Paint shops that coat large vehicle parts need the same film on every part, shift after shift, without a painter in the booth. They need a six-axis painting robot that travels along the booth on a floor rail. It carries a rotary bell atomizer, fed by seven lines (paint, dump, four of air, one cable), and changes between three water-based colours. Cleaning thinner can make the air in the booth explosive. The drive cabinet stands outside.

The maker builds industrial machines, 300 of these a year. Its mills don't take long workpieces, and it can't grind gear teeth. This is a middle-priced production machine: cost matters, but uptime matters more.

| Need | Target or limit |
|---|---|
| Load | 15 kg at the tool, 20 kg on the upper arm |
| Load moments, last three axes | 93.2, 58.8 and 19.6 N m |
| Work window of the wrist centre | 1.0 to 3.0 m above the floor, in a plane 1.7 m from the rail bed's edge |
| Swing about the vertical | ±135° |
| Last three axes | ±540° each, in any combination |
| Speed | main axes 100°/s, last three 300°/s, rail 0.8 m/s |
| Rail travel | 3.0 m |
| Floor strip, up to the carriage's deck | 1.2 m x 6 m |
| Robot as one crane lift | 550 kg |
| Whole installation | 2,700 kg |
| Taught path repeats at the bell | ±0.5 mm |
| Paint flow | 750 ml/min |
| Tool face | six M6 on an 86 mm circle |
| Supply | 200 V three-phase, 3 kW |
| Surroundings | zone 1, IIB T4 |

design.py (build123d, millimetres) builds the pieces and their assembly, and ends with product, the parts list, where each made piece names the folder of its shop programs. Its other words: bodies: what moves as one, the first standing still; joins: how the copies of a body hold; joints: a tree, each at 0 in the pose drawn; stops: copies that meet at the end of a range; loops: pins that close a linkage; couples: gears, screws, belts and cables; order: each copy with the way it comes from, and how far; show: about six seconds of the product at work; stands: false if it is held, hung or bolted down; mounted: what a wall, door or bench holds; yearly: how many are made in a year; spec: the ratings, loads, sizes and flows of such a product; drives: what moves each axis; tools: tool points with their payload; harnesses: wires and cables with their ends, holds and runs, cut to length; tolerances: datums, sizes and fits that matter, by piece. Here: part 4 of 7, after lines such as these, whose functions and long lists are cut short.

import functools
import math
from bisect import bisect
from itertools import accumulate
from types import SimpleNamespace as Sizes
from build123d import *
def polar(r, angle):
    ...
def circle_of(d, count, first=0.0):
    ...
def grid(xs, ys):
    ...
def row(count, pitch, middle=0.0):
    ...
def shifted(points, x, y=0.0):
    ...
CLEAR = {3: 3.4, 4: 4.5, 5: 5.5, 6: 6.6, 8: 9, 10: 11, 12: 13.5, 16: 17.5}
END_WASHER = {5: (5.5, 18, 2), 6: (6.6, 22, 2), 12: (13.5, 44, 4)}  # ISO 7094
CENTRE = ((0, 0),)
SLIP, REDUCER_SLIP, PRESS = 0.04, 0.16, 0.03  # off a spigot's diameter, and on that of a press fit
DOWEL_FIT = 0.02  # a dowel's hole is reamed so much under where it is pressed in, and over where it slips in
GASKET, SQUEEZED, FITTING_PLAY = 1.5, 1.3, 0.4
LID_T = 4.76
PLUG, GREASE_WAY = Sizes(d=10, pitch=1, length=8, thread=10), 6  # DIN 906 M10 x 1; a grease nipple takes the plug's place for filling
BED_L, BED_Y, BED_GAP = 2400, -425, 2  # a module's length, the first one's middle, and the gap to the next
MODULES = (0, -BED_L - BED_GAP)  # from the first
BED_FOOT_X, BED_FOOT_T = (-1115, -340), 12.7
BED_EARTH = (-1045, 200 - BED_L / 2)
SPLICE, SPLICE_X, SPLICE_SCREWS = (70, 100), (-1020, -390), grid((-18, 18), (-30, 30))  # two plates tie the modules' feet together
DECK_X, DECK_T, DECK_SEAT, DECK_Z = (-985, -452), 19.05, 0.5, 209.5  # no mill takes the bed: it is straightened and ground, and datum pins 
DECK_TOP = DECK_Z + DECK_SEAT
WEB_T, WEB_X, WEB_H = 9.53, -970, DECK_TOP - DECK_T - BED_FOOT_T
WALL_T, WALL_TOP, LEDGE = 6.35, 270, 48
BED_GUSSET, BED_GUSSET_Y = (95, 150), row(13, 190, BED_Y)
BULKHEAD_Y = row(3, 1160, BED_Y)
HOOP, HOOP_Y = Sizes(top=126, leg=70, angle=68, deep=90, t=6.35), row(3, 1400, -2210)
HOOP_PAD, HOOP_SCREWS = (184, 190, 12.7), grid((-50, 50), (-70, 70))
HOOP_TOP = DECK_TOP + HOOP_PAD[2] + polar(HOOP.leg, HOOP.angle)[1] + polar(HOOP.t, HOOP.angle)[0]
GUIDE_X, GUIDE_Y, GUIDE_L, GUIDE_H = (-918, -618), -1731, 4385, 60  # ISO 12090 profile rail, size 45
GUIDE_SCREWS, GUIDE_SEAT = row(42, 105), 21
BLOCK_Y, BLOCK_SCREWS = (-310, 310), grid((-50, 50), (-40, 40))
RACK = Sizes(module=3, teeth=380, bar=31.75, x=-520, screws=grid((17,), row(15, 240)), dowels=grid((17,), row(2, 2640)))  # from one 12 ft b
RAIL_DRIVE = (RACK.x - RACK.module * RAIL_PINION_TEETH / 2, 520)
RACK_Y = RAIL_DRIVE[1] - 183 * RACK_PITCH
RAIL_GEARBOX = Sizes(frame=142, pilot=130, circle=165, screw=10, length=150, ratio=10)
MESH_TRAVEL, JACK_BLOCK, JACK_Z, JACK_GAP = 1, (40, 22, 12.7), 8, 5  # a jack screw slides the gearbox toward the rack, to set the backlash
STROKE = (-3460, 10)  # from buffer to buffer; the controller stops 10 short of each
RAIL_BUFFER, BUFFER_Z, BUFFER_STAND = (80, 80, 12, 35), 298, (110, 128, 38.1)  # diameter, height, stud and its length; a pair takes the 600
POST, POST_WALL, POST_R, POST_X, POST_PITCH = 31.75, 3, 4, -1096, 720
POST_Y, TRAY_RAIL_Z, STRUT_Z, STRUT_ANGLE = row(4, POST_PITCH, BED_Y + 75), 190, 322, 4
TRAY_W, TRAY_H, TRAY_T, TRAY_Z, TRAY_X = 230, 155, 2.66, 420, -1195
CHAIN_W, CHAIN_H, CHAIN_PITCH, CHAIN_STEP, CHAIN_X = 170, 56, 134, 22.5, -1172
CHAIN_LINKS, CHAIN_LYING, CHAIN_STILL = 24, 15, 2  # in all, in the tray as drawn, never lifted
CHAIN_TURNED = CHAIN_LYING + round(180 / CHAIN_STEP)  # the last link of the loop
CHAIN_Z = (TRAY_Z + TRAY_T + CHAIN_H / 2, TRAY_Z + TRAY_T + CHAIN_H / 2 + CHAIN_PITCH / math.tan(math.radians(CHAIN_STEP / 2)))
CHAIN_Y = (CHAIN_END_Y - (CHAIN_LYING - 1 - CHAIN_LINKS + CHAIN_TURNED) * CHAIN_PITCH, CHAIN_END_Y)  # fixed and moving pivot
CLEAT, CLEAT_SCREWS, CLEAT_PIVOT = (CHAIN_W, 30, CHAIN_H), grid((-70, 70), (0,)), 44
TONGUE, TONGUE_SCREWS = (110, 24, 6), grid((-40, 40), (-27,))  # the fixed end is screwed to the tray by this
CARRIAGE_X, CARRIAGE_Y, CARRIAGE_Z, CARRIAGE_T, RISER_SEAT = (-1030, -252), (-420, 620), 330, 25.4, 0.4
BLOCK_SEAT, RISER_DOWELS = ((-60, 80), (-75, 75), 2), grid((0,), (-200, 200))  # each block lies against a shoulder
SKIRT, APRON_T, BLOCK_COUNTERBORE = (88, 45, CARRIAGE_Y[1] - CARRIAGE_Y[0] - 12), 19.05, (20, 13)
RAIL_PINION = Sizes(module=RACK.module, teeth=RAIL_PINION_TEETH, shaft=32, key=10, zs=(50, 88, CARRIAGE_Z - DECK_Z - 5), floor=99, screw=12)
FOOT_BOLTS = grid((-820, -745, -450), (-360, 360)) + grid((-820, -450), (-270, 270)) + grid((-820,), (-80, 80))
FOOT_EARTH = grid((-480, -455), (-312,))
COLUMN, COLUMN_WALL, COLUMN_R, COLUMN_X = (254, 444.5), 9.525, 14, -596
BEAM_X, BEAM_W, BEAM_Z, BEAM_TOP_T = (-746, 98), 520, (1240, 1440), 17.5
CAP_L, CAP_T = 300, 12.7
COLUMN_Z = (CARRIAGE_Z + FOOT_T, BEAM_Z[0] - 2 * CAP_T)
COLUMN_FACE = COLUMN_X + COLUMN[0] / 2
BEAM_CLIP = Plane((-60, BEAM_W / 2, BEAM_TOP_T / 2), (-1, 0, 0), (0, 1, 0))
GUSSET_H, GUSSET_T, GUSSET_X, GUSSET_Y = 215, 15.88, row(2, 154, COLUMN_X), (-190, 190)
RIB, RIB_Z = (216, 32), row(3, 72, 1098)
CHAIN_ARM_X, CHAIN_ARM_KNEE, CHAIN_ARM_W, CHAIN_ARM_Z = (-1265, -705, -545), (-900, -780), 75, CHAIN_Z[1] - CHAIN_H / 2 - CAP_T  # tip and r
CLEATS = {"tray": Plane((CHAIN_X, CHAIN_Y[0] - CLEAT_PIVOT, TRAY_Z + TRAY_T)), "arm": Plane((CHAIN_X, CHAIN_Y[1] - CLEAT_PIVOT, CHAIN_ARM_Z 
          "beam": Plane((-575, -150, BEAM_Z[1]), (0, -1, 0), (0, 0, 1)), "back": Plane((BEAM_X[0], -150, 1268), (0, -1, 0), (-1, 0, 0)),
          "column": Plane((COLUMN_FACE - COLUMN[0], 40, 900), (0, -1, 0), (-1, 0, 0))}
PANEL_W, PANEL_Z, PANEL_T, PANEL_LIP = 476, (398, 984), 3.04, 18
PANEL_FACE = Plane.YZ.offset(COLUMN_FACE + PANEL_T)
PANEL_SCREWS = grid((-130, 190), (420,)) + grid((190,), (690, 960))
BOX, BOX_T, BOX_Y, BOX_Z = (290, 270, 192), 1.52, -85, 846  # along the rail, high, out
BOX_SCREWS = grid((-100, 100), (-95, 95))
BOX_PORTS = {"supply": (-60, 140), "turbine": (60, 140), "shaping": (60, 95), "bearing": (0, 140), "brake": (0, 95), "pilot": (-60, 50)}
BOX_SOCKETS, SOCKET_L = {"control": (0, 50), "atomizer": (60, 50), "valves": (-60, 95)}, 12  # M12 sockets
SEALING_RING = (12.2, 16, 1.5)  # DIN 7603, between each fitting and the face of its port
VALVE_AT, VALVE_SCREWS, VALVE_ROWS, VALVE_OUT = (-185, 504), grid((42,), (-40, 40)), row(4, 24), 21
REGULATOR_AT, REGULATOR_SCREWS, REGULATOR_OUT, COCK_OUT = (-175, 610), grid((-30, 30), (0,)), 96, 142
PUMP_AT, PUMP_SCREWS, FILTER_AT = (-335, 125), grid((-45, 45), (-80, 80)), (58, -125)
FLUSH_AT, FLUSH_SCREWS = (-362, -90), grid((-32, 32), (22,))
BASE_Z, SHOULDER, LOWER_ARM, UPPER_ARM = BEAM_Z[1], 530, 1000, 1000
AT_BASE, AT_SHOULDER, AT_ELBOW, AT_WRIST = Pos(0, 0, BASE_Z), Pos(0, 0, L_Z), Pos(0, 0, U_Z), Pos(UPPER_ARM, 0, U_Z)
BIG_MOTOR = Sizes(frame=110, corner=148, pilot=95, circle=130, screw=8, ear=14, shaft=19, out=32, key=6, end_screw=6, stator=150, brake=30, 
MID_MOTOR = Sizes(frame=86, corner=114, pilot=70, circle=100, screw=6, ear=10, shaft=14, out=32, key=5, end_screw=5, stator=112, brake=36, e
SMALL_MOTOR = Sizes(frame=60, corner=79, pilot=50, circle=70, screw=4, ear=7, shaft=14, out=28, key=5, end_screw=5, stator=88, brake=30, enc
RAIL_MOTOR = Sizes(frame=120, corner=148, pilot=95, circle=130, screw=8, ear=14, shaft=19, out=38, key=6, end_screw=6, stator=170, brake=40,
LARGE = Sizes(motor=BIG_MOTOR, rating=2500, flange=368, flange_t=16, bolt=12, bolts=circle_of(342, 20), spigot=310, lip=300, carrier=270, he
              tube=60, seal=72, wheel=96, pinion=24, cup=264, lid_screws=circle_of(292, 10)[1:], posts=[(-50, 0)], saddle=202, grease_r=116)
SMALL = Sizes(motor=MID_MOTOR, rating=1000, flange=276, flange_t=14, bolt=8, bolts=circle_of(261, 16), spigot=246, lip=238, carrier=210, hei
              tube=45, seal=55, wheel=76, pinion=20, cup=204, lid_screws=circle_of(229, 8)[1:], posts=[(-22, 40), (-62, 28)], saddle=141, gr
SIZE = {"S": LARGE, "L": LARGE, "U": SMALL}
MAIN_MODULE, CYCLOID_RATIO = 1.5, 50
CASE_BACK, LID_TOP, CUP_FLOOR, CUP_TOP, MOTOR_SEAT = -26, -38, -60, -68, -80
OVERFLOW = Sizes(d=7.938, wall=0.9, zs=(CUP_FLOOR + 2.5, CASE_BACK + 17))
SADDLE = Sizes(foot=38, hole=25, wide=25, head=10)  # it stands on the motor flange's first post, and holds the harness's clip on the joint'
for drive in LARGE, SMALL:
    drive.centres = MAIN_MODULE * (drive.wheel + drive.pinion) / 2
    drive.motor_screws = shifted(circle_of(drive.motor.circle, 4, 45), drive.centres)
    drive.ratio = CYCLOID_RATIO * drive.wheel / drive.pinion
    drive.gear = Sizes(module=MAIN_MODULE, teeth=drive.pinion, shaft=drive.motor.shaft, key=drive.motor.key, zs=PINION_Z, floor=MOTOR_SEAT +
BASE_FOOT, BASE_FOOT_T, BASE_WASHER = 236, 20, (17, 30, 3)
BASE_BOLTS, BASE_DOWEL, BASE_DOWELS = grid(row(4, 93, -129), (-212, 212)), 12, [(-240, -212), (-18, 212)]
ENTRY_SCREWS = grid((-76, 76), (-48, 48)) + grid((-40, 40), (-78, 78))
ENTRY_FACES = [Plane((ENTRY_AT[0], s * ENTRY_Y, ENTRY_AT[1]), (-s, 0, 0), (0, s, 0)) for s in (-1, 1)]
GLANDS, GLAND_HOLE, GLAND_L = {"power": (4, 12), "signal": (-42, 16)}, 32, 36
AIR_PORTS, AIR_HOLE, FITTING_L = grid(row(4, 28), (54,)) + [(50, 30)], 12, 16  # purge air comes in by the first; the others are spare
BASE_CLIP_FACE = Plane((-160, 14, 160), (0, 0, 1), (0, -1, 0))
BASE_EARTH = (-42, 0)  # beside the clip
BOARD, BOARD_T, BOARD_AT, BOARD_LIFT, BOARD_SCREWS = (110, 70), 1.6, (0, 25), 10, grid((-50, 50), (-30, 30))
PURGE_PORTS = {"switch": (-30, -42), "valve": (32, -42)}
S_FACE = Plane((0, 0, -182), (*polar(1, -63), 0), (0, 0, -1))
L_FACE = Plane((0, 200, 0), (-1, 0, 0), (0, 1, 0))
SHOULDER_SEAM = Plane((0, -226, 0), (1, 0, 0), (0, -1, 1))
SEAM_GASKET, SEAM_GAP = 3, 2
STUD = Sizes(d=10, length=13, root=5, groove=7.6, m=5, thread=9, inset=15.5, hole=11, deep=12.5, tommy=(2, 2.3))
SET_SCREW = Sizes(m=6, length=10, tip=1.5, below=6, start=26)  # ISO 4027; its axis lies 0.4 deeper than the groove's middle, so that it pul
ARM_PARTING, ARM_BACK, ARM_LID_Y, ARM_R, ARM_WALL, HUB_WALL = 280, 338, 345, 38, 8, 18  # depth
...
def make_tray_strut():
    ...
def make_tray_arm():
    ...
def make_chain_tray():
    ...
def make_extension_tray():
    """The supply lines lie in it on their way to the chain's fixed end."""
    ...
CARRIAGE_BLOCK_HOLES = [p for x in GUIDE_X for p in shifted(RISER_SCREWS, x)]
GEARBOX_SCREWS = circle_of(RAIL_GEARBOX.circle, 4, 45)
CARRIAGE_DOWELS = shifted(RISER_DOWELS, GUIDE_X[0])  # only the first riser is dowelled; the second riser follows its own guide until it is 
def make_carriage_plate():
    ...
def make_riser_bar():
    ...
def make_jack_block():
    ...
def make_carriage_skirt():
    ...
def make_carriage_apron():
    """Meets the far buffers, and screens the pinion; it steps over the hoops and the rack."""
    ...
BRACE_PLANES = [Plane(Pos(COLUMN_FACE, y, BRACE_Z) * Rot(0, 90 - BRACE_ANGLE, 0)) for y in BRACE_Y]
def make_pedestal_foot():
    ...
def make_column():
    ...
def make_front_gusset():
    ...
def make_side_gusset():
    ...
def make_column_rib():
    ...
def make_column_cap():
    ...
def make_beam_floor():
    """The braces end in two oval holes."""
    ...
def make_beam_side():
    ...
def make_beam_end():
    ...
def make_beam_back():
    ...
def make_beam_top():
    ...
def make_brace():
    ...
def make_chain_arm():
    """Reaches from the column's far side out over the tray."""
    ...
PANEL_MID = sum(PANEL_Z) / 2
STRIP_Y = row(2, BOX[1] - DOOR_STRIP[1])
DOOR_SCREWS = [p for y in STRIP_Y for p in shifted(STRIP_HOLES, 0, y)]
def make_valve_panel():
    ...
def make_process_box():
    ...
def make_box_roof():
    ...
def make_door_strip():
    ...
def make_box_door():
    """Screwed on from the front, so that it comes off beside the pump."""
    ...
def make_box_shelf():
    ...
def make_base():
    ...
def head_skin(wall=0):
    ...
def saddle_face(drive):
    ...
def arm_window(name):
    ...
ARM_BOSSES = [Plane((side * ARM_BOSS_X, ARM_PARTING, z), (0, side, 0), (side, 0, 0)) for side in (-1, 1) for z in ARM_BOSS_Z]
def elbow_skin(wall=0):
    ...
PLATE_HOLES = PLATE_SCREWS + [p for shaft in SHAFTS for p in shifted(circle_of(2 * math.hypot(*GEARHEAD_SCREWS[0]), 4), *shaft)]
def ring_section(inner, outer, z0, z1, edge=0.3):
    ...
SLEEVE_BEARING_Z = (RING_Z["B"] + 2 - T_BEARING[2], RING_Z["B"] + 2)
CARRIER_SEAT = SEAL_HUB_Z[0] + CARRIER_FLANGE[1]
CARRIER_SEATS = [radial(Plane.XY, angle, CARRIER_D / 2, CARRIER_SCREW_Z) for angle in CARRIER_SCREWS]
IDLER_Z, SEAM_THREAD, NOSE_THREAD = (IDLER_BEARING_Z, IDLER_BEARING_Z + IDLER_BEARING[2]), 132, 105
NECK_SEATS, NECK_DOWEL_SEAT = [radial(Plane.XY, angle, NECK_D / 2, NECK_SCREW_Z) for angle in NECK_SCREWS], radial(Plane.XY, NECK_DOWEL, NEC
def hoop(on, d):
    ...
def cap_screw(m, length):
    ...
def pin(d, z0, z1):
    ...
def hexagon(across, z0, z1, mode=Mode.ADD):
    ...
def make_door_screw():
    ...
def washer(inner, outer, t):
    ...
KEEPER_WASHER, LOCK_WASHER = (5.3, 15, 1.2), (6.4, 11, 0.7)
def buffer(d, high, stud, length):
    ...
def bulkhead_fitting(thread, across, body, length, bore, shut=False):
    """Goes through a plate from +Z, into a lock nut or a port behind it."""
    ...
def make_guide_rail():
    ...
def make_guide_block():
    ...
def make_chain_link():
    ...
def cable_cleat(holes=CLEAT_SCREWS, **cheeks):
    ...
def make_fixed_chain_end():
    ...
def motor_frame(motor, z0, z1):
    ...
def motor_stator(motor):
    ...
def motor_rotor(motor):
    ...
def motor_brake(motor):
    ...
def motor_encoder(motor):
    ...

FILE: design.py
def reducer_carrier(axis):
    """Carrier, lobed discs and the three crankshafts with their spur gears; through-bolted on axis 1."""
    drive = SIZE[axis]
    d, planet = drive.carrier - REDUCER_SLIP, 0.22 * drive.carrier
    cranks = circle_of(drive.tube + 24.5 + planet, 3, 90)
    with BuildPart() as carrier:
        turned([(drive.tube + 1, -12), (drive.tube + 12.1, -12), (drive.tube + 12.1, -16), (drive.tube + 8.1, -16), (drive.tube + 8.1, CASE_BACK + 5), (d, CASE_BACK + 5), (d, -6), (d + 8, -6),
                (d + 8, 20), (d, 20), (d, drive.height, 1), (drive.tube + 1, drive.height, 0.5)])
        rods(16, -39.5, CASE_BACK + 5, cranks)
        rods(planet, -37, -28, cranks)
        for way, z in zip(grease_ways(axis), (CASE_BACK, 20)):
            bores(GREASE_WAY, z, drive.height, [way])
        bores(2 * GREASE_WAY, CASE_BACK, 20, grease_ways(axis)[1:])
        if axis == "S":
            bores(OVERFLOW.d - PRESS, CASE_BACK, OVERFLOW.zs[1], grease_ways(axis)[:1])
            bores(CLEAR[drive.out_bolt], 0, drive.height, drive.out_bolts)
            bores(20, CASE_BACK, 8, drive.out_bolts)
        else:
            bores(drive.out_bolt, drive.height - 20, drive.height, drive.out_bolts)
    return carrier.part


def reducer_input(drive):
    with BuildPart() as gear:
        prism(spur(MAIN_MODULE, drive.wheel), -56, -42)
        turned([(0, -42), (drive.tube + 24, -42), (drive.tube + 24, -27), (drive.tube + 8, -27), (drive.tube + 8, -15.9), (drive.tube + 12, -15.9), (drive.tube + 12, -12.1), (0, -12.1)])
        bores(drive.tube + 2, -56, 0)
    return gear.part


# Bought planetary gearboxes: the output face lies on z = 0, the shaft points to +z
RAIL_PLANETARY = Sizes(motor=RAIL_MOTOR, d=130, length=RAIL_GEARBOX.length, pilot=RAIL_GEARBOX.pilot, nose=20, shaft=RAIL_PINION.shaft, key=RAIL_PINION.key, out=RAIL_PINION.floor - 1, key_length=44, collar=(40, RAIL_PINION.zs[0]))
WRIST_PLANETARY = Sizes(motor=SMALL_MOTOR, d=60, length=GEARHEAD_L, pilot=GEARHEAD_PILOT, nose=3, shaft=STUB_D, key=5, out=35, key_length=18, collar=(17, 4))


def planetary_case(box):
    motor = box.motor
    with BuildPart() as case:
        turned([(0, 16 - box.length), (box.d - 0.5, 16 - box.length), (box.d - 0.5, 0), (box.pilot - SLIP, 0), (box.pilot - SLIP, box.nose, 0.5), (0, box.nose)])
        motor_frame(motor, -box.length, 16 - box.length)
        if box is RAIL_PLANETARY:
            prism(pad(RAIL_GEARBOX.frame, RAIL_GEARBOX.frame, 10), -15, 0)
            bores(CLEAR[RAIL_GEARBOX.screw], -15, 0, GEARBOX_SCREWS)
        else:
            bores(5, -10, 0, GEARHEAD_SCREWS)
        turned([(0, -box.length), (motor.pilot, -box.length), (motor.pilot, 5 - box.length), (30, 5 - box.length), (30, motor.out - box.length), (0.7 * box.d + 0.1, motor.out - box.length),
                (0.7 * box.d + 0.1, -11.95), (box.collar[0] + 0.1, -11.95), (box.collar[0] + 0.1, box.nose), (0, box.nose)], mode=Mode.SUBTRACT)
        bores(motor.screw, -box.length, 14 - box.length, circle_of(motor.circle, 4, 45))
    return case.part


def planetary_output(box):
    with BuildPart() as output:
        keyed_shaft(box.shaft, box.key, -12, box.out, box.key_length)
        rods(0.7 * box.d, box.motor.out + 6.1 - box.length, -12)
        rods(box.collar[0], -12, box.collar[1])
        if box is RAIL_PLANETARY:
            bores(RAIL_PINION.screw, box.out - 28, box.out)
    return output.part


def planetary_input(box):
    """The sun gear's hub, in the motor's coordinates."""
    motor = box.motor
    with BuildPart() as sun:
        turned([(0, motor.out + 1), (motor.shaft + 0.02, motor.out + 1), (motor.shaft + 0.02, 6), (29, 6), (29, motor.out + 0.05), (38, motor.out + 0.05), (38, motor.out + 6), (0, motor.out + 6)])
        block((0, keyway_top(motor.shaft, motor.key)), (-motor.key / 2, motor.key / 2), (6, motor.out), mode=Mode.SUBTRACT)
    return sun.part


# Bought process equipment
def nipple(d, length, on):
    """A compression fitting, with its hexagon and its round nut."""
    prism(shape(circle_of(d * 1.3, 6)), -1, 0.4 * length, on)
    turned([(0, 0), (0.7 * d, 0), (0.7 * d, 0.5 * length), (d, 0.5 * length), (d, length, 0.12 * d), (0, length)], on)


def port(at, way):
    return Plane(at, z_dir=way)


NIPPLE_L = 14
FLUIDS = dict(zip(("first colour", "second colour", "waste", "third colour", "thinner"), row(5, 20)))
VALVE_PORTS = {"outlet": port((8, 22, 46), (0, 0, 1)), "bypass": port((-8, 6, 46), (0, 0, 1)), "dump": port((8, -36, 46), (0, 0, 1)), "air": port((8, 40, 46), (0, 0, 1)),
               "pilot": port((0, -50, 37), (0, -1, 0)), "thinner out": port((0, -50, 17), (0, -1, 0)), **{name: port((16, y, 27), (1, 0, 0)) for name, y in FLUIDS.items()}}
VALVE_SOCKET = port((8, -14, 58), (0, 0, 1))
REGULATOR_PORTS = {"inlet": port((24, 2, COCK_OUT + 29), (0, -1, -1)), "outlet": port((-8, -48, REGULATOR_OUT + 3), (0, -1, 0))}
FLUSH_PORTS = {"paint": port((8, 10, 76), (0, 0, 1)), "bypass": port((-9, -4, 76), (0, 0, 1)), "pilot": port((-17, -4, 64), (-1, 0, 0)), "thinner": port((-17, -4, 33), (-1, 0, 0)), "outlet": port((6, 16, 28), (0, 1, 0))}


def make_colour_valves():
    """Four valve cartridges look along the rail; the supply hoses end on the far side."""
    with BuildPart() as valves:
        prism(oblong((-16, 52), (-50, 50), 4), 0, 6)
        prism(oblong((-16, 16), (-50, 50), 3), 0, 46)
        rods(23.5, -32, 0, grid(VALVE_ROWS, (VALVE_OUT,)), Plane.YZ)
        for on in VALVE_PORTS.values():
            nipple(11, NIPPLE_L, on)
        rods(8, -14, 0, on=VALVE_SOCKET)
        bores(CLEAR[6], 0, 6, VALVE_SCREWS)
    return valves.part


def make_valve_cap():
    return lathe_part([(0, 0), (22, 0), (22, 7, 1.5), (0, 7)])


BONNET = port((0, 0, REGULATOR_OUT), (0, 1, 0))
COCK_KNOBS = [Plane((-14, y, COCK_OUT + 5), z_dir=(-1, 0, 0)) for y in (-8, -25)]


def make_paint_regulator():
    """A bracket carries the diaphragm body; in front of it stand two shut-off cocks and the stem of the pressure pick-up."""
    with BuildPart() as regulator:
        prism(pad(76, 34, 4), 0, 6)
        prism(pad(40, 34, 3), 0, 64)
        block((-20, 20), (-10, 4), (60, COCK_OUT))
        turned([(0, -10), (64, -10, 1), (64, 4), (0, 4)], BONNET)
        prism(oblong((-14, 14), (-34, 31), 3), COCK_OUT - 14, COCK_OUT + 13)
        stem = Plane((0, 31, COCK_OUT + 7), z_dir=(0, 1, 0))
        nipple(13, 16, stem)
        rods(9, 0, 44, on=stem)
        nipple(12, 40, port((-8, -10, COCK_OUT - 23), (0, -1, 0)))  # drain, plugged
        rods(12, COCK_OUT, COCK_OUT + 24, [(0, 2)])
        turned([(0, -9), (17, -9, 3), (17, 33, 3), (0, 33)], frame(Plane.YZ, 2, COCK_OUT + 29))  # banjo of the inlet
        nipple(11, NIPPLE_L, REGULATOR_PORTS["inlet"])
        bores(CLEAR[6], 0, 6, REGULATOR_SCREWS)
    return regulator.part


def make_regulator_bonnet():
    with BuildPart() as bonnet:
        turned([(0, 4), (62, 4), (62, 12), (56, 12), (56, 38, 3), (22, 38), (22, 48, 1), (0, 48)])
        rods(7, 4, 17, circle_of(53, 6))
    return bonnet.part


def make_regulator_trap():
    return lathe_part([(0, 0), (20, 0), (20, 38, 2), (12, 38), (12, 38 + NIPPLE_L, 1), (0, 38 + NIPPLE_L)])


def make_cock_knob():
    with BuildPart() as knob:
        rods(7, 0, 9)
        with Locations((0, 0, 15)):
            Sphere(8)
    return knob.part


def make_flush_block():
    """Before the pump: one valve sends thinner through the shaft seal, the other round the gears."""
    with BuildPart() as flush:
        prism(oblong((-42, 42), (-16, 32), 5), 0, 6)
        prism(pad(34, 32, 3), 0, 76)
        for x, z in (-6, 33), (2, 62):
            turned([(0, 0), (18, 0), (18, 22), (24, 22), (24, 34, 3), (0, 34)], frame(Plane.XZ, x, z))
        for x, z in (-8, 14), (9, 44):
            nipple(9, 12, frame(Plane.XZ, x, z, 16))
        nipple(11, 12, port((17, 0, 48), (1, 0, 0)))
        for on in FLUSH_PORTS.values():
            nipple(11, NIPPLE_L, on)
        bores(CLEAR[8], 0, 6, FLUSH_SCREWS)
    return flush.part


def make_valve_terminal():
    """Its port block lies against the box's wall, whose holes clear the fittings and their sealing rings."""
    wall = BOX[0] / 2 - BOX_T
    with BuildPart() as unit:
        prism(pad(220, 210, 6), BOX_T, BOX_T + 5)
        block((-92, 83), (-60, 60), (BOX_T + 5, 30))
        for x in row(3, 58, -8):
            block((x - 25, x + 25), (-50, 50), (30, 120))
        block((83, wall), (-78, 78), (BOX_T + 5, 158))
        bores(AIR_HOLE, wall - 15, wall, BOX_PORTS.values(), Plane.YZ)
        rods(AIR_HOLE, wall, BOX[0] / 2 + SOCKET_L, BOX_SOCKETS.values(), Plane.YZ)
        bores(CLEAR[6], 0, BOX_T + 5, BOX_SCREWS)
    return unit.part


FILTER_INLET, FILTER_RINGS = port((FILTER_AT[0] - 11, FILTER_AT[1], 32), (-1, 0, 0)), (70, 125)
PUMP_MOTOR, LANTERN_X = frame(Plane.XZ, 74, 392, -150), 24
DRIVE_SCREWS, RATING_PLATES = grid((36, 114), (286, 366, 446)), [(72, 411), (76, 328)]


def make_metering_pump():
    """Port block, gear plate and bearing block lie on one another; the filter stands before them on its pipe."""
    with BuildPart() as pump:
        prism(pad(112, 184, 6), 0, 10)
        prism(oblong((-50, 24), (-60, 60), 4), 10, 167)
        for zs in (10, 104), (107, 167):
            prism(oblong((-52, 26), (-62, 62), 5), *zs)
        for y in -36, 36:
            nipple(14, 9, port((26, y, 135), (1, 0, 0)))
        rods(12, 20, FILTER_AT[0], [(-40, 56)], Plane.YZ)
        rods(12, 34, -FILTER_AT[1], [(FILTER_AT[0], 56)], Plane.XZ)
        prism(Pos(*FILTER_AT) * shape(circle_of(27, 6)), 22, 64)
        turned([(0, 0), (14, 0), (14, 62), (38, 62), (38, 140), (0, 140)], frame(Plane.XY, *FILTER_AT))
        for z in row(3, 11, 104):
            turned([(38, z - 4), (43, z - 3), (43, z + 3), (38, z + 4)], frame(Plane.XY, *FILTER_AT))
        nipple(11, NIPPLE_L, FILTER_INLET)
        nipple(9, 24, port((FILTER_AT[0] + 8, FILTER_AT[1], 52), (1, 0, 0)))  # relief valve
        bores(CLEAR[8], 0, 10, PUMP_SCREWS)
    return pump.part


def make_filter_ring():
    with BuildPart() as ring:
        turned(ring_section(38, 47, 0, 15, 1))
        bores(4, 0, 15, circle_of(49, 12))
    return ring.part


def make_filter_cap():
    with BuildPart() as cap:
        turned([(0, 0), (38, 0), (38, 5, 1), (0, 5)])
        hexagon(27, 5, 17)
    return cap.part


def make_pump_lantern():
    """Two ribs brace the neck, whose windows show the coupling."""
    with BuildPart() as lantern:
        prism(oblong((-52, 58), (-62, 62), 8), 167, 175)
        turned([(0, 175), (76, 175), (72, 248), (88, 248), (88, 256), (0, 256)], frame(Plane.XY, LANTERN_X))
        for y in row(2, 44):
            prism(shape([(-50, 175), (LANTERN_X, 175), (LANTERN_X, 248), (0, 248)]), y - 4, y + 4, Plane.XZ)
        for angle in -55, 55:
            prism(pad(26, 48, 8), 0, 30, radial(frame(Plane.XY, LANTERN_X), angle, 22, 212), mode=Mode.SUBTRACT)
    return lantern.part


def make_pump_drive():
    with BuildPart() as drive:
        prism(oblong((LANTERN_X - 44, 86), (-46, 46), 16), 256, 266)
        prism(shape([(LANTERN_X - 30, 266), (80, 266), (104, 280), (LANTERN_X - 4, 300)]), -40, 40, Plane.XZ)
        prism(oblong((22, 124), (274, 458), 13), -70, 50, Plane.XZ)
        for ys in (-70, -60), (36, 46), (47.5, 56):  # the case's flanges, and its cover
            prism(oblong((20, 126), (272, 460), 14), *ys, Plane.XZ)
        prism(oblong((-30, 54), (332, 432), 8), 120, 133, Plane.YZ)
        turned([(0, 120), (56, 120), (56, 139, 2), (0, 139)], frame(Plane.YZ, 12, 382))
        rods(8, 133, 137, grid((-21, 45), (341, 423)), Plane.YZ)
        rods(10, 56, 62, DRIVE_SCREWS, Plane.XZ)  # the heads of the cover's screws
        bores(5, 59, 62, DRIVE_SCREWS, Plane.XZ)
    return drive.part


def make_rating_plate():
    return plate(pad(62, 26, 2), 1)


def make_pump_terminal_box():
    with BuildPart() as box:
        prism(oblong((40, 110), (-36, 70), 6), 460, 504)
        prism(oblong((36, 116), (-40, 74), 8), 504, 514, taper=8)
        nipple(20, 18, frame(Plane.XZ, 86, 480, 36))
    return box.part


def make_pump_motor():
    with BuildPart() as motor:
        turned([(0, -80), (112, -80, 6), (112, 70), (124, 70), (124, 80), (14.1, 80), (14.1, 60.05), (60.1, 60.05), (60.1, -60.05), (0, -60.05)])
        for k in range(20):  # cooling ribs
            block((54, 64), (-1.5, 1.5), (-56, 66), frame(Plane.XY, turn=18 * k))
    return motor.part


def make_pump_rotor():
    return lathe_part([(0, -60), (60, -60), (60, 60), (14, 60), (14, 79.9), (0, 79.9)])


# Bought rotary union: the hoses from the pedestal end on the housing's back, those to the atomizer on the rotor's face
def make_union_housing():
    wide, long, floor = TORQUE_SLOT
    with BuildPart() as housing:
        turned([(UNION.shaft + 0.1, UNION.zs[0]), (UNION.d, UNION.zs[0], 1), (UNION.d, UNION.zs[1], 3), (0, UNION.zs[1]), (0, UNION.zs[1] - 14), (UNION.shaft + 0.1, UNION.zs[1] - 14)])
        prism(pad(wide, long, wide / 2 - 0.1), 0, UNION.d / 2 - floor, radial(Plane.XY, -90, floor, UPPER_ARM - TORQUE_BOSS.origin.X), mode=Mode.SUBTRACT)
    return housing.part


def make_union_rotor():
    with BuildPart() as rotor:
        turned([(0, UNION.face), (UNION.spigot - 2 * SLIP, UNION.face, 0.5), (UNION.spigot - 2 * SLIP, CARRIER_END), (CARRIER_D, CARRIER_END), (CARRIER_D, UNION.zs[0] - 0.1), (UNION.shaft, UNION.zs[0] - 0.1),
                (UNION.shaft, UNION.zs[1] - 14.1), (0, UNION.zs[1] - 14.1)])
        for on in CARRIER_SEATS:
            bores(4, -13, 0, on=on)
    return rotor.part


# Bought rotary atomizer: manifold, union nut and body lie along axis 6, the rest along the bell's axis. The hoses stay on the manifold when the atomizer comes off
def make_atomizer_manifold():
    (rear, front), pilot = MANIFOLD_Z, NECK_BORE - 2 * SLIP
    return lathe_part([(0, rear), (pilot, rear, 0.5), (pilot, NECK_Z[1]), (MANIFOLD_D, NECK_Z[1]), (MANIFOLD_D, front), (0, front)],
                      (CLEAR[4], rear, front, MANIFOLD_SCREWS), (8, MANIFOLD_SEAT, front, MANIFOLD_SCREWS), (4 + DOWEL_FIT, rear, front, NECK_PIN), (4, rear, rear + 8, STAYS))


def make_atomizer_nut():
    d, lip = NUT_THREAD[0], NUT_Z[1] - 5
    return lathe_part([(d, NUT_Z[0]), (102, NUT_Z[0], 2), (102, NUT_Z[1], 2), (NECK_D + 0.2, NUT_Z[1]), (NECK_D + 0.2, lip), (d, lip)])


def make_atomizer_body():
    with BuildPart() as body:
        turned([(0, MANIFOLD_Z[1]), (MANIFOLD_D, MANIFOLD_Z[1]), (MANIFOLD_D, NUT_Z[1] - 5), (NECK_D, NUT_Z[1] - 5), (NECK_D, 362), (0, 362)], A6)
        turned([(0, -46), (116, -46, 10), (120, 62), (0, 62)], BELL_AXIS)
        bores(4 + DOWEL_FIT, MANIFOLD_Z[1], MANIFOLD_Z[1] + 6, NECK_PIN, A6)
        bores(6, -3, 1, on=radial(BELL_AXIS, 120, 59, 15))  # set screw
    return body.part


HV_LEAD = frame(Plane.XY, turn=30)  # the high-voltage lead runs from the top of the body down to the ring
FINGER_PLANES = [Plane(Rot(0, 0, 360 * k / FINGERS) * Pos(FINGER_CIRCLE / 2, 0, FINGER_Z) * Rot(0, FINGER_SPLAY, 0)) for k in range(FINGERS)]


def make_electrode_ring():
    with BuildPart() as ring:
        turned([(70, 62), (182, 62, 8), (182, 100, 4), (142, 104), (124, 165), (84, 222), (70, 222)])
        rods(8, -31, 62, [(66, 0)], HV_LEAD)
        revolve(Face(hoop(frame(HV_LEAD, 66, 0, -31), 8)), Axis(HV_LEAD.from_local_coords((46, 0, -31)), HV_LEAD.y_dir), 90)
        rods(8, 14, 46, on=radial(HV_LEAD, 0, 0, -51))
        rods(14, -57, -46, [(14, 0)], HV_LEAD)
        for on in FINGER_PLANES:
            turned([(0, -6), (27, -6), (17, 40), (16, 110), (0, 110)], on)
    return ring.part


def make_electrode_tip():
    return lathe_part([(0, 110), (20, 110), (20, 132, 4), (0, 132)])


def make_air_turbine():
    return lathe_part([(0, 62), (70, 62), (70, 214), (20.1, 214), (20.1, 120.05), (50.1, 120.05), (50.1, 109.95), (0, 109.95)])


def make_bell_cup():
    return lathe_part([(6, 110), (50, 110), (50, 120), (20, 120), (20, 215), (40, 215), (60, 232), (57, 232), (24, 220), (6, 220)])


# Places
UNITS = {"S": placed(AT_SHOULDER, S_FACE), "L": placed(AT_SHOULDER, L_FACE), "U": placed(AT_ELBOW, U_FACE)}
RAIL_UNIT = frame(Plane.XY, *RAIL_DRIVE, CARRIAGE_Z, flip=True)
ARM = placed(AT_ELBOW, Plane.YZ)
W4, W5, W6, BELL = (placed(AT_WRIST, on) for on in (A4, A5, A6, BELL_AXIS))
MOTORS = {axis: frame(UNITS[axis], SIZE[axis].centres, 0, MOTOR_SEAT, turn) for axis, turn in (("S", 180), ("L", 0), ("U", 0))}
MOTORS["rail"] = frame(RAIL_UNIT, z=-RAIL_GEARBOX.length, turn=90)
GEARHEADS = {axis: frame(ARM, *at, PLATE_X[0], 45 if at[1] > 0 else 225) for axis, at in zip(SHAFT_ANGLES, SHAFTS)}
MOTORS.update({axis: on.offset(-GEARHEAD_L) for axis, on in GEARHEADS.items()})
NOZZLE = frame(UNITS["U"], *SMALL.posts[1], MOTOR_SEAT, flip=True)

# each wrist pinion is turned so that it meshes with its ring gear, which has a tooth at the bottom
SHAFT_LINES = {axis: frame(ARM, *polar(SHAFT_R, a), turn=a + 180 - (180 + (270 - a) * RING_TEETH) / WRIST_PINION_TEETH) for axis, a in SHAFT_ANGLES.items()}
ENTRY_PLATE, PURGE_PLATE = (placed(AT_BASE, on).offset(SQUEEZED) for on in ENTRY_FACES)
MASTER_VALVE = frame(PURGE_PLATE, *PURGE_PORTS["valve"], LID_T)
BOARD_PLANE = frame(PURGE_PLATE, *BOARD_AT, -BOARD_LIFT, 180, flip=True)
SHOULDER_RIM, ELBOW_RIM, SIDE_RIM = placed(AT_SHOULDER, SHOULDER_SEAM), placed(AT_ELBOW, ELBOW_SEAM), placed(AT_ELBOW, SIDE_FACE)
COVERS = {"shoulder": (head_skin, AT_SHOULDER), "elbow": (elbow_skin, AT_ELBOW)}
STUDS = [frame(placed(link, SEAMS[seam]), *p, SEAM_GAP) for seam, (skin, link) in COVERS.items() for p in cover_studs(skin, seam)]
SET_SCREW_TIP = (STUD.root + SET_SCREW.tip - 1) / 2 + SEAM_GAP + SET_SCREW.below - STUD.groove  # from the stud's axis, with the cone on the groove's lower flank
SET_SCREWS = [placed(link, on.offset(SET_SCREW_TIP)) for seam, (skin, link) in COVERS.items() for on in set_screw_ways(skin, seam)]
LIDS = {name: placed(AT_SHOULDER, arm_window(name)[0]) for name in ARM_WINDOWS}
ARM_CLIP = placed(AT_SHOULDER, CLIP_FACE)
HOSE_CLIPS = [*(placed(AT_SHOULDER, on) for on in ARM_BOSSES[:2]), placed(Pos(0, 0, BEAM_Z[1] - BEAM_TOP_T), BEAM_CLIP), frame(placed(AT_ELBOW, HOSE_BOSS), turn=135)]
BASE_CLIP = placed(AT_BASE, BASE_CLIP_FACE)
EARTH_POINTS = [frame(Pos(0, BED_Y + MODULES[1], BED_FOOT_T), *BED_EARTH), frame(BASE_CLIP, *BASE_EARTH), frame(ARM_CLIP, *ARM_EARTH), *(frame(Plane.XY, *p, COLUMN_Z[0]) for p in FOOT_EARTH)]
TUBE_ENDS = [*(Plane((POST_X - POST / 2 - TRAY_ARM_L, y + shift, TRAY_Z - POST / 2), (0, 1, 0), (-1, 0, 0)) for shift in MODULES for y in POST_Y),
             *(Plane((POST_X, BED_Y + shift + way * BED_L / 2, TRAY_Z - POST / 2), (1, 0, 0), (0, way, 0)) for shift, way in zip(MODULES, (1, -1)))]
SADDLE_TURNS = {a: math.degrees(math.atan2(*SIZE[a].posts[0][::-1]) - math.asin(CLIP_TAB / math.hypot(*SIZE[a].posts[0]))) for a in "SU"}
SADDLES = {a: frame(frame(UNITS[a], *SIZE[a].posts[0], MOTOR_SEAT, turn, flip=True), -SADDLE.hole) for a, turn in SADDLE_TURNS.items()}
SADDLE_CLIPS = {a: placed(on.location, saddle_face(SIZE[a])) for a, on in SADDLES.items()}
SUNK_SCREWS = [placed(link.location, on) for link, seats in ((W4, CARRIER_SEATS), (W6, NECK_SEATS)) for on in seats]
GLAND_PLATE = W6.offset(MANIFOLD_Z[0] - STAY_L - TRAY_T)
BOX_BACK = frame(PANEL_FACE, BOX_Y, BOX_Z)
BOX_SIDE = {name: frame(BOX_BACK.location * Plane.YZ.location, *p, BOX[0] / 2 + out) for places, out in ((BOX_PORTS, SEALING_RING[2] - BOX_T), (BOX_SOCKETS, 0)) for name, p in places.items()}
BOX_FITTINGS = {"Supply": ["supply"], "Air": ["turbine", "shaping"], "Small air": ["bearing", "brake", "pilot"]}
VALVE_BLOCK, REGULATOR, AT_PUMP, AT_FLUSH = frame(PANEL_FACE, *VALVE_AT), frame(PANEL_FACE, *REGULATOR_AT), Pos(*PUMP_AT, CARRIAGE_Z), Pos(*FLUSH_AT, CARRIAGE_Z)
DRIVE_COVER = placed(AT_PUMP, Plane.XZ.offset(56))
JACK = frame(Plane.YZ, RAIL_DRIVE[1], CARRIAGE_Z, RAIL_DRIVE[0] - RAIL_GEARBOX.frame / 2 - JACK_GAP - JACK_BLOCK[2])
END_WASHERS = {**{a: MOTORS[a].offset(d.gear.floor - MOTOR_SEAT) for a, d in SIZE.items()}, "rail": RAIL_UNIT.offset(RAIL_PINION.floor)}
GREASE_PLUGS = [placed(link, on) for link, ports in zip((AT_BASE, AT_SHOULDER, AT_ELBOW, AT_WRIST, AT_WRIST), GREASE_PORTS.values()) for on, _ in ports]
STOP_DOG, STOP_PLATE = placed(AT_SHOULDER, S_DOG_FACE), AT_BASE * Pos(0, 0, STOP_PLATE_Z - STOP_PLATE_T / 2)
STOP_BLOCK = placed(AT_ELBOW, ELBOW_FLAT)
STOP_DOWELS = [*(frame(placed(AT_BASE, STOP_LUG_FACE), *p) for p in STOP_PLATE_DOWELS), STOP_DOG, STOP_BLOCK]
STOP_TUBES = [placed(link, on) for link, seats in zip((STOP_PLATE, AT_SHOULDER, AT_ELBOW), STOP_SEATS.values()) for on in seats]
BUFFERS = [on.offset(buffer_reach(DOGS[axis].tube)) for on, axis in zip(STOP_TUBES, "SSLLUU")]
BOX_MID_X = PANEL_FACE.origin.X + BOX[2] / 2
BUFFER_STANDS = [Plane((x, end + edge + side * (RAIL_BUFFER[1] + BUFFER_STAND[2]), DECK_TOP), (side, 0, 0), (0, -side, 0)) for x in GUIDE_X for end, edge, side in zip(STROKE, CARRIAGE_Y, (-1, 1))]
WRIST_BEARINGS = {"roll": [W4.offset(MOUNT_Z[0])], "bend": [W4.offset(B_BEARING_Z), W5.offset(B_BEARING_Z)], "twist": [W4.offset(SLEEVE_BEARING_Z[0]), W6.offset(T_BEARING_Z)], "idler": [W5.offset(IDLER_BEARING_Z)]}
SHIMS = {"bend": [on.offset(B_BEARING[2]) for on in WRIST_BEARINGS["bend"]], "twist": [W4.offset(SLEEVE_BEARING_Z[0] - SHIM), W5.offset(IDLER_Z[1]), W6.offset(T_BEARING_Z - SHIM)]}
TORQUE_SEAT, NECK_DOWEL_AT = placed(AT_ELBOW, TORQUE_BOSS), placed(W6.location, NECK_DOWEL_SEAT)
LINERS = [AT_WRIST, AT_WRIST * Pos(A6.origin) * Rot(0, 180, 0)]
LINKS = list(accumulate(range(1, CHAIN_LINKS), lambda link, k: link * Pos(0, CHAIN_PITCH, 0) * Rot(CHAIN_STEP * (CHAIN_LYING <= k < CHAIN_TURNED), 0, 0), initial=Pos(CHAIN_X, CHAIN_Y[0], CHAIN_Z[0])))
CASE_BODY = {"S": "head", "L": "head", "U": "upper arm"}


def screwed(body, m, length, on, z, at, flip=False):
    return Sizes(body=body, m=m, length=length, places=[frame(on, *p, z, flip=flip) for p in at])


# Cap screws are of class 12.9, zinc-flake coated; in aluminium they are tightened as class 8.8. They, the ring nuts and the threaded rings are set with thread locker, which the joins leave out
SCREWS = {
    "guides": screwed("bed", 12, 35, Plane.XY, DECK_Z + GUIDE_SEAT, GUIDE_HOLES),
    "rack": screwed("bed", 8, 45, Plane.XY, DECK_Z + RACK.bar, RACK_HOLES),
    "splices": screwed("bed", 10, 20, Plane.XY, BED_FOOT_T + WEB_T, SPLICE_HOLES),
    "hoops": screwed("bed", 10, 30, Plane.XY, DECK_TOP + HOOP_PAD[2], HOOP_HOLES),
    "tray cleat": screwed("bed", 6, 16, CLEATS["tray"], TONGUE[2], TONGUE_SCREWS),
    **{f"{name} cleat": screwed("carriage", 6, 65, on, CLEAT[2], CLEAT_SCREWS) for name, on in CLEATS.items() if name != "tray"},
    "blocks": screwed("carriage", 12, 65, Plane.XY, CARRIAGE_Z - BLOCK_COUNTERBORE[1], CARRIAGE_BLOCK_HOLES),
    "rail gearbox": screwed("carriage", 10, 35, RAIL_UNIT, -15, GEARBOX_SCREWS, True),
    "jack": screwed("carriage", 6, 25, JACK, JACK_BLOCK[2] + JACK_GAP - 25, [(0, JACK_Z)], True),
    **{f"{a} pinion": screwed(body, m, length, END_WASHERS[a], END_WASHER[m][2], CENTRE) for a, body, m, length in
       (("rail", "rail pinion", RAIL_PINION.screw, 30), *((a, f"{a} rotor", d.gear.screw, 16) for a, d in SIZE.items()))},
    "foot": screwed("carriage", 16, 45, Plane.XY, COLUMN_Z[0], FOOT_BOLTS),
    "panel": screwed("carriage", 6, 12, PANEL_FACE, 0, PANEL_SCREWS),
    "box": screwed("carriage", 6, 20, BOX_BACK, BOX_T + 5, BOX_SCREWS),
    "valves": screwed("carriage", 6, 20, VALVE_BLOCK, 6, VALVE_SCREWS),
    "regulator": screwed("carriage", 6, 20, REGULATOR, 6, REGULATOR_SCREWS),
    "pump": screwed("carriage", 8, 25, Plane.XY, CARRIAGE_Z + 10, shifted(PUMP_SCREWS, *PUMP_AT)),
    "flush block": screwed("carriage", 8, 25, Plane(AT_FLUSH), 6, FLUSH_SCREWS),
    "base": screwed("carriage", 16, 40, Plane.XY, BASE_Z + BASE_FOOT_T + BASE_WASHER[2], BASE_BOLTS),
    "entry plate": screwed("carriage", 6, 16, ENTRY_PLATE, LID_T, ENTRY_SCREWS),
    "purge plate": screwed("carriage", 6, 16, PURGE_PLATE, LID_T, ENTRY_SCREWS),
    "board": screwed("carriage", 3, 6, BOARD_PLANE, BOARD_T, BOARD_SCREWS),
    **{f"{a} case": screwed(CASE_BODY[a], d.bolt, 35 if d is LARGE else 30, UNITS[a], d.flange_t, d.bolts) for a, d in SIZE.items()},
    **{f"{a} flange": screwed(CASE_BODY[a], 6, 25, UNITS[a], LID_TOP, d.lid_screws, True) for a, d in SIZE.items()},
    "S carrier": screwed("carriage", 12, 65, UNITS["S"], 8, LARGE.out_bolts, True),
    **{f"{a} carrier": screwed("lower arm", SIZE[a].out_bolt, 35, UNITS[a], SIZE[a].height + HUB_WALL, SIZE[a].out_bolts) for a in "LU"},
    **{f"{a} motor": screwed(body, m.screw, length, MOTORS[a], -m.ear, circle_of(m.circle, 4, 45), True) for axes, body, m, length in
       ((["rail"], "carriage", RAIL_MOTOR, 25), ("SL", "head", BIG_MOTOR, 25), ("U", "upper arm", MID_MOTOR, 20), ("RBT", "upper arm", SMALL_MOTOR, 16)) for a in axes},
    **{f"{name} lid": screwed("lower arm", 5, 16, on, SQUEEZED + LID_T, arm_window(name)[2]) for name, on in LIDS.items()},
    **{f"clip {k}": screwed(body, 6, 12, on, 2, CENTRE) for k, (on, body) in enumerate(zip(HOSE_CLIPS, ("lower arm", "lower arm", "carriage", "upper arm")), 1)},
    "arm clip": screwed("lower arm", 6, 12, ARM_CLIP, 2, CENTRE),
    "base clip": screwed("carriage", 6, 12, BASE_CLIP, 2, CENTRE),
    **{f"{a} saddle": screwed(CASE_BODY[a], 8, 16, on, LID_T, [(SADDLE.hole, 0)]) for a, on in SADDLES.items()},
    **{f"{a} clip": screwed(CASE_BODY[a], 6, 8, on, 2, CENTRE) for a, on in SADDLE_CLIPS.items()},
    "stop dog": screwed("head", 12, 50, STOP_DOG, S_DOG_SEAT, S_DOG_SCREWS),
    "stop plate": screwed("carriage", 10, 80, placed(AT_BASE, STOP_LUG_FACE), -STOP_LUG_T, STOP_PLATE_SCREWS, True),
    "stop block": screwed("upper arm", 10, 40, STOP_BLOCK, STOP_BAR, STOP_SCREWS),
    "collar": screwed("upper arm", 8, 75, ARM, COLLAR_SEAT, COLLAR_BOLTS),
    "motor plate": screwed("upper arm", 5, 20, ARM, PLATE_X[0], PLATE_SCREWS, True),
    "gearheads": screwed("upper arm", 5, 20, ARM, PLATE_X[1], PLATE_HOLES[len(PLATE_SCREWS):]),
    "keepers": screwed("upper arm", 5, 10, ARM, RECESS_X + KEEPER_WASHER[2], KEEPERS),
    "side cover": screwed("upper arm", 5, 16, SIDE_RIM, LID_T, SIDE_SCREWS),
    "mount": screwed("upper arm", 5, 20, ARM, ARM_TIP_X + MOUNT_FLANGE, MOUNT_BOLTS),
    "cap": screwed("upper arm", 4, 16, ARM, UPPER_ARM - CAP_Z, CAP_SCREWS),
    "roll hub": screwed("roll", 4, 20, W4, HUB_Z + 12, R_HUB_SCREWS),
    "bend ring": screwed("bend sleeve", 3, 16, W4, RING_Z["B"] + RING_W, B_RING_SCREWS),
    "twist ring": screwed("twist sleeve", 4, 35, W4, CARRIER_SEAT, T_SCREWS),
    "bend hub": screwed("bend", 4, 12, W5, SEAM_Z[1] - 5, B_HUB_SCREWS, True),
    "tool flange": screwed("twist", 4, 20, W6, FLANGE_Z - 8, T_SCREWS),
    "adapter": screwed("twist", 6, 16, W6, ADAPTER_SEAT, TOOL_SCREWS),
    "manifold": screwed("twist", 4, 12, W6, MANIFOLD_SEAT, MANIFOLD_SCREWS),
    "gland plate": screwed("twist", 4, 12, GLAND_PLATE, 0, STAYS, True),
}
SCREW_COUNT = {}
for group in SCREWS.values():
    group.piece = f"Screw M{group.m}x{group.length}"
    before = SCREW_COUNT.get(group.piece, 0)
    SCREW_COUNT[group.piece] = before + len(group.places)
    group.copies = [f"{group.piece}-{k + 1}" for k in range(before, SCREW_COUNT[group.piece])]


def at(places, piece):
    return [(place.location if isinstance(place, Plane) else place) * piece for place in places]


def per_module(*places):
    return [Pos(0, shift, 0) * (place.location if isinstance(place, Plane) else place) for shift in MODULES for place in places]


def screws(m, length):
    return at([p for group in SCREWS.values() if (group.m, group.length) == (m, length) for p in group.places], cap_screw(m, length))


def units(axes, **shift):
    return [frame(UNITS[a], **shift) for a in axes]


def motors(*axes, z=0):
    return [MOTORS[a].offset(z) for a in axes]


def upright(x, y, z, way, t):
    """For a plate of thickness t that stands on edge, its own x toward way."""
    return Plane((x, y, z), (*way, 0), (way[1], -way[0], 0)).offset(-t / 2)


if __name__ == "__main__":
    wrist_lines, big = list(SHAFT_LINES.values()), motors("S", "L")
    entry_ports, purge_ports = [frame(ENTRY_PLATE, *p) for p in AIR_PORTS], [frame(PURGE_PLATE, *p) for p in PURGE_PORTS.values()]
    glands = [frame(ENTRY_PLATE, *p) for p in GLANDS.values()]
    assembly = Compound(children=[
        *at(per_module(Pos(0, BED_Y, 0)), make_bed_foot()),  # Bed foot
        *at(per_module(upright(WEB_X + WEB_T / 2, BED_Y, BED_FOOT_T, (0, 1), WEB_T)), make_bed_web()),  # Bed web
        *at(per_module(*(upright(0, y, BED_FOOT_T, (1, 0), WEB_T) for y in BULKHEAD_Y)), make_bed_bulkhead()),  # Bed bulkhead
        *at(per_module(Plane((WALL_X, BED_Y, WALL_TOP), (0, 0, -1), (-1, 0, 0))), make_bed_wall()),  # Bed wall
        Pos(0, BED_Y, DECK_TOP - DECK_T) * make_bed_deck(),  # Bed deck-1
        Pos(0, BED_Y + MODULES[1], DECK_TOP - DECK_T) * make_extension_deck(),  # Extension deck-1
        *at(per_module(*(upright(WALL_X, y, BED_FOOT_T, (1, 0), WEB_T) for y in BED_GUSSET_Y)), make_bed_gusset()),  # Bed gusset
        *at([Pos(x, SPLICE_Y, BED_FOOT_T) for x in SPLICE_X], make_splice_plate()),  # Splice plate
        *at([Pos(HOOP_X, y, DECK_TOP) for y in HOOP_Y], make_hoop_pad()),  # Hoop pad
        *at([frame(Plane.XY, HOOP_X, y, HOOP_TOP, flip=True) for y in HOOP_Y], make_cover_hoop()),  # Cover hoop
        *at(BUFFER_STANDS, make_buffer_stand()),  # Buffer stand
        *at([frame(on, 0, BUFFER_Z - DECK_TOP, BUFFER_STAND[2]) for on in BUFFER_STANDS], buffer(*RAIL_BUFFER)),  # Rail buffer
        *at([Pos(x, GUIDE_Y, DECK_Z) for x in GUIDE_X], make_guide_rail()),  # Guide rail
        *at([Pos(x, y, DECK_Z) for x, y in grid(GUIDE_X, BLOCK_Y)], make_guide_block()),  # Guide block
        Pos(RACK.x, RACK_Y, DECK_Z) * make_rack(),  # Rack-1
        *at([Pos(*p, DECK_Z - 14) for p in RACK_DOWELS], pin(8, 0, 40)),  # Rack dowel
        *at([Pos(*p, DECK_Z - 14) for p in DATUM_PINS], pin(8, 0, 20)),  # Datum pin
        *at(per_module(*(Pos(POST_X, y, BED_FOOT_T) for y in POST_Y)), make_tray_post()),  # Tray post
        *at(per_module(*(Pos(POST_X, y + POST / 2, TRAY_RAIL_Z) * Rot(-90, 0, 0) for y in POST_Y[:-1])), make_tray_rail()),  # Tray rail
        *at(per_module(*(Pos(POST_X, y + POST / 2, STRUT_Z) * Rot(STRUT_ANGLE - 90, 0, 0) * Rot(0, 0, 90) for y in POST_Y[:-1])), make_tray_strut()),  # Tray strut
        *at(per_module(Pos(POST_X, BED_Y + BED_L / 2, TRAY_Z - POST / 2) * Rot(90, 0, 0)), make_tray_stringer()),  # Tray stringer
        *at(per_module(*(Pos(POST_X - POST / 2, y, TRAY_Z - POST / 2) * Rot(0, -90, 0) for y in POST_Y)), make_tray_arm()),  # Tray arm
        Pos(TRAY_X, TRAY_Y, TRAY_Z) * make_chain_tray(),  # Chain tray-1
        Pos(TRAY_X, BED_Y + MODULES[1], TRAY_Z) * make_extension_tray(),  # Extension tray-1
        *at(LINKS, make_chain_link()),  # Energy chain link
        CLEATS["tray"].location * make_fixed_chain_end(),  # Fixed chain end-1
        CLEATS["arm"].location * cable_cleat(inner=False),  # Moving chain end-1
        *at([CLEATS[name] for name in ("beam", "back", "column")], cable_cleat()),  # Cable cleat
        *at([Pos(x, 0, DECK_Z + GUIDE_H - BLOCK_SEAT[2]) for x in GUIDE_X], make_riser_bar()),  # Riser bar
        *at([Pos(*p, CARRIAGE_Z - CARRIAGE_T - 17) for p in CARRIAGE_DOWELS], pin(10, 0, 30)),  # Riser dowel
        Pos(0, 0, CARRIAGE_Z - CARRIAGE_T) * make_carriage_plate(),  # Carriage plate-1
        Plane((CARRIAGE_X[0], sum(CARRIAGE_Y) / 2, CARRIAGE_Z - CARRIAGE_T - SKIRT[0]), (0, 0, 1), (1, 0, 0)).location * make_carriage_skirt(),  # Carriage skirt-1
        upright(0, CARRIAGE_Y[1] - APRON_T / 2, 0, (1, 0), APRON_T).location * make_carriage_apron(),  # Carriage apron-1

        RAIL_UNIT.location * planetary_case(RAIL_PLANETARY),  # Rail gearbox case-1
        RAIL_UNIT.location * planetary_output(RAIL_PLANETARY),  # Rail gearbox output-1
        MOTORS["rail"].location * planetary_input(RAIL_PLANETARY),  # Rail gearbox input-1
        RAIL_UNIT.location * make_rail_pinion(),  # Rail pinion-1
        END_WASHERS["rail"].location * washer(*END_WASHER[RAIL_PINION.screw]),  # Rail end washer-1
        MOTORS["rail"].location * motor_stator(RAIL_MOTOR),  # Rail motor stator-1
        MOTORS["rail"].location * motor_rotor(RAIL_MOTOR),  # Rail motor rotor-1
        MOTORS["rail"].location * motor_brake(RAIL_MOTOR),  # Rail motor brake-1
        MOTORS["rail"].location * motor_encoder(RAIL_MOTOR),  # Rail motor encoder-1
        JACK.location * make_jack_block(),  # Jack block-1
        Pos(0, 0, CARRIAGE_Z) * make_pedestal_foot(),  # Pedestal foot-1
        Pos(COLUMN_X, 0, COLUMN_Z[0]) * make_column(),  # Column-1
        *at([upright(x, s * COLUMN[1] / 2, COLUMN_Z[0], (0, s), GUSSET_T) for s in (-1, 1) for x in GUSSET_X], make_front_gusset()),  # Front gusset
        *at([upright(COLUMN_X - COLUMN[0] / 2, y, COLUMN_Z[0], (-1, 0), GUSSET_T) for y in GUSSET_Y], make_side_gusset()),  # Side gusset
        *at([Pos(COLUMN_X, s * COLUMN[1] / 2, z) * Rot(0, 0, 90 - 90 * s) for s in (-1, 1) for z in RIB_Z], make_column_rib()),  # Column rib
        *at([Pos(COLUMN_X, 0, COLUMN_Z[1] + k * CAP_T) for k in (0, 1)], make_column_cap()),  # Column cap
        *at(BRACE_PLANES, make_brace()),  # Brace
        Pos(0, 0, BEAM_Z[0]) * make_beam_floor(),  # Beam floor-1
        *at([upright(0, y, BEAM_Z[0] + WEB_T, (1, 0), WEB_T) for y in row(2, BEAM_W - WEB_T)], make_beam_side()),  # Beam side
        upright(BEAM_X[0] + WEB_T / 2, 0, BEAM_Z[0] + WEB_T, (0, 1), WEB_T).location * make_beam_back(),  # Beam back-1
        *at([upright(x, 0, BEAM_Z[0] + WEB_T, (0, 1), WEB_T) for x in (COLUMN_FACE, BEAM_X[1] - WEB_T / 2)], make_beam_end()),  # Beam end
        Pos(0, 0, BEAM_Z[1] - BEAM_TOP_T) * make_beam_top(),  # Beam top-1
        Pos(0, 0, CHAIN_ARM_Z) * make_chain_arm(),  # Chain arm-1
        frame(PANEL_FACE, 0, PANEL_MID, -PANEL_T).location * make_valve_panel(),  # Valve panel-1
        BOX_BACK.location * make_process_box(),  # Process box-1
        Pos(BOX_MID_X, BOX_Y, BOX_Z + BOX[1] / 2) * Rot(0, 0, 90) * make_box_roof(),  # Box roof-1
        Pos(BOX_MID_X, BOX_Y, BOX_Z - BOX[1] / 2) * Rot(0, 0, 90) * Rot(180, 0, 0) * make_box_shelf(),  # Box shelf-1
        *at([frame(BOX_BACK, 0, y, BOX[2] - BOX_T) for y in STRIP_Y], make_door_strip()),  # Door strip
        BOX_BACK.offset(BOX[2]).location * make_box_door(),  # Box door-1
        *at([frame(BOX_BACK, *p, BOX[2] + BOX_T) for p in DOOR_SCREWS], make_door_screw()),  # Door screw
        BOX_BACK.location * make_valve_terminal(),  # Valve terminal-1
        *at([BOX_SIDE[name].offset(-SEALING_RING[2]) for name in BOX_PORTS], washer(*SEALING_RING)),  # Sealing ring
        BOX_SIDE["supply"].location * bulkhead_fitting(AIR_HOLE, 21, 20, FITTING_L, 8),  # Supply fitting-1
        *at([BOX_SIDE[name] for name in BOX_FITTINGS["Air"]], bulkhead_fitting(AIR_HOLE, 17, 16.5, FITTING_L, 7)),  # Air fitting
        *at([BOX_SIDE[name] for name in BOX_FITTINGS["Small air"]], bulkhead_fitting(AIR_HOLE, 16, 14, FITTING_L, 4)),  # Small air fitting
        VALVE_BLOCK.location * make_colour_valves(),  # Colour valves-1
        *at([placed(VALVE_BLOCK.location, port((-32, y, VALVE_OUT), (-1, 0, 0))) for y in VALVE_ROWS], make_valve_cap()),  # Valve cap
        REGULATOR.location * make_paint_regulator(),  # Paint regulator-1
        REGULATOR.location * BONNET.location * make_regulator_bonnet(),  # Regulator bonnet-1
        REGULATOR.location * REGULATOR_PORTS["outlet"].offset(-38).location * make_regulator_trap(),  # Regulator trap-1
        *at([placed(REGULATOR.location, on) for on in COCK_KNOBS], make_cock_knob()),  # Cock knob
        AT_FLUSH * make_flush_block(),  # Flush block-1
        AT_PUMP * make_metering_pump(),  # Metering pump-1
        *at([frame(AT_PUMP, *FILTER_AT, z) for z in FILTER_RINGS], make_filter_ring()),  # Filter ring
        frame(AT_PUMP, *FILTER_AT, 140).location * make_filter_cap(),  # Filter cap-1
        AT_PUMP * make_pump_lantern(),  # Pump lantern-1
        AT_PUMP * make_pump_drive(),  # Pump drive-1
        *at([frame(DRIVE_COVER, *p) for p in RATING_PLATES], make_rating_plate()),  # Rating plate
        AT_PUMP * make_pump_terminal_box(),  # Pump terminal box-1
        AT_PUMP * PUMP_MOTOR.location * make_pump_motor(),  # Pump motor-1
        AT_PUMP * PUMP_MOTOR.location * make_pump_rotor(),  # Pump rotor-1
        AT_BASE * make_base(),  # Base-1
        *at([frame(AT_BASE, *p, -16) for p in BASE_DOWELS], pin(BASE_DOWEL, 0, 50)),  # Base dowel
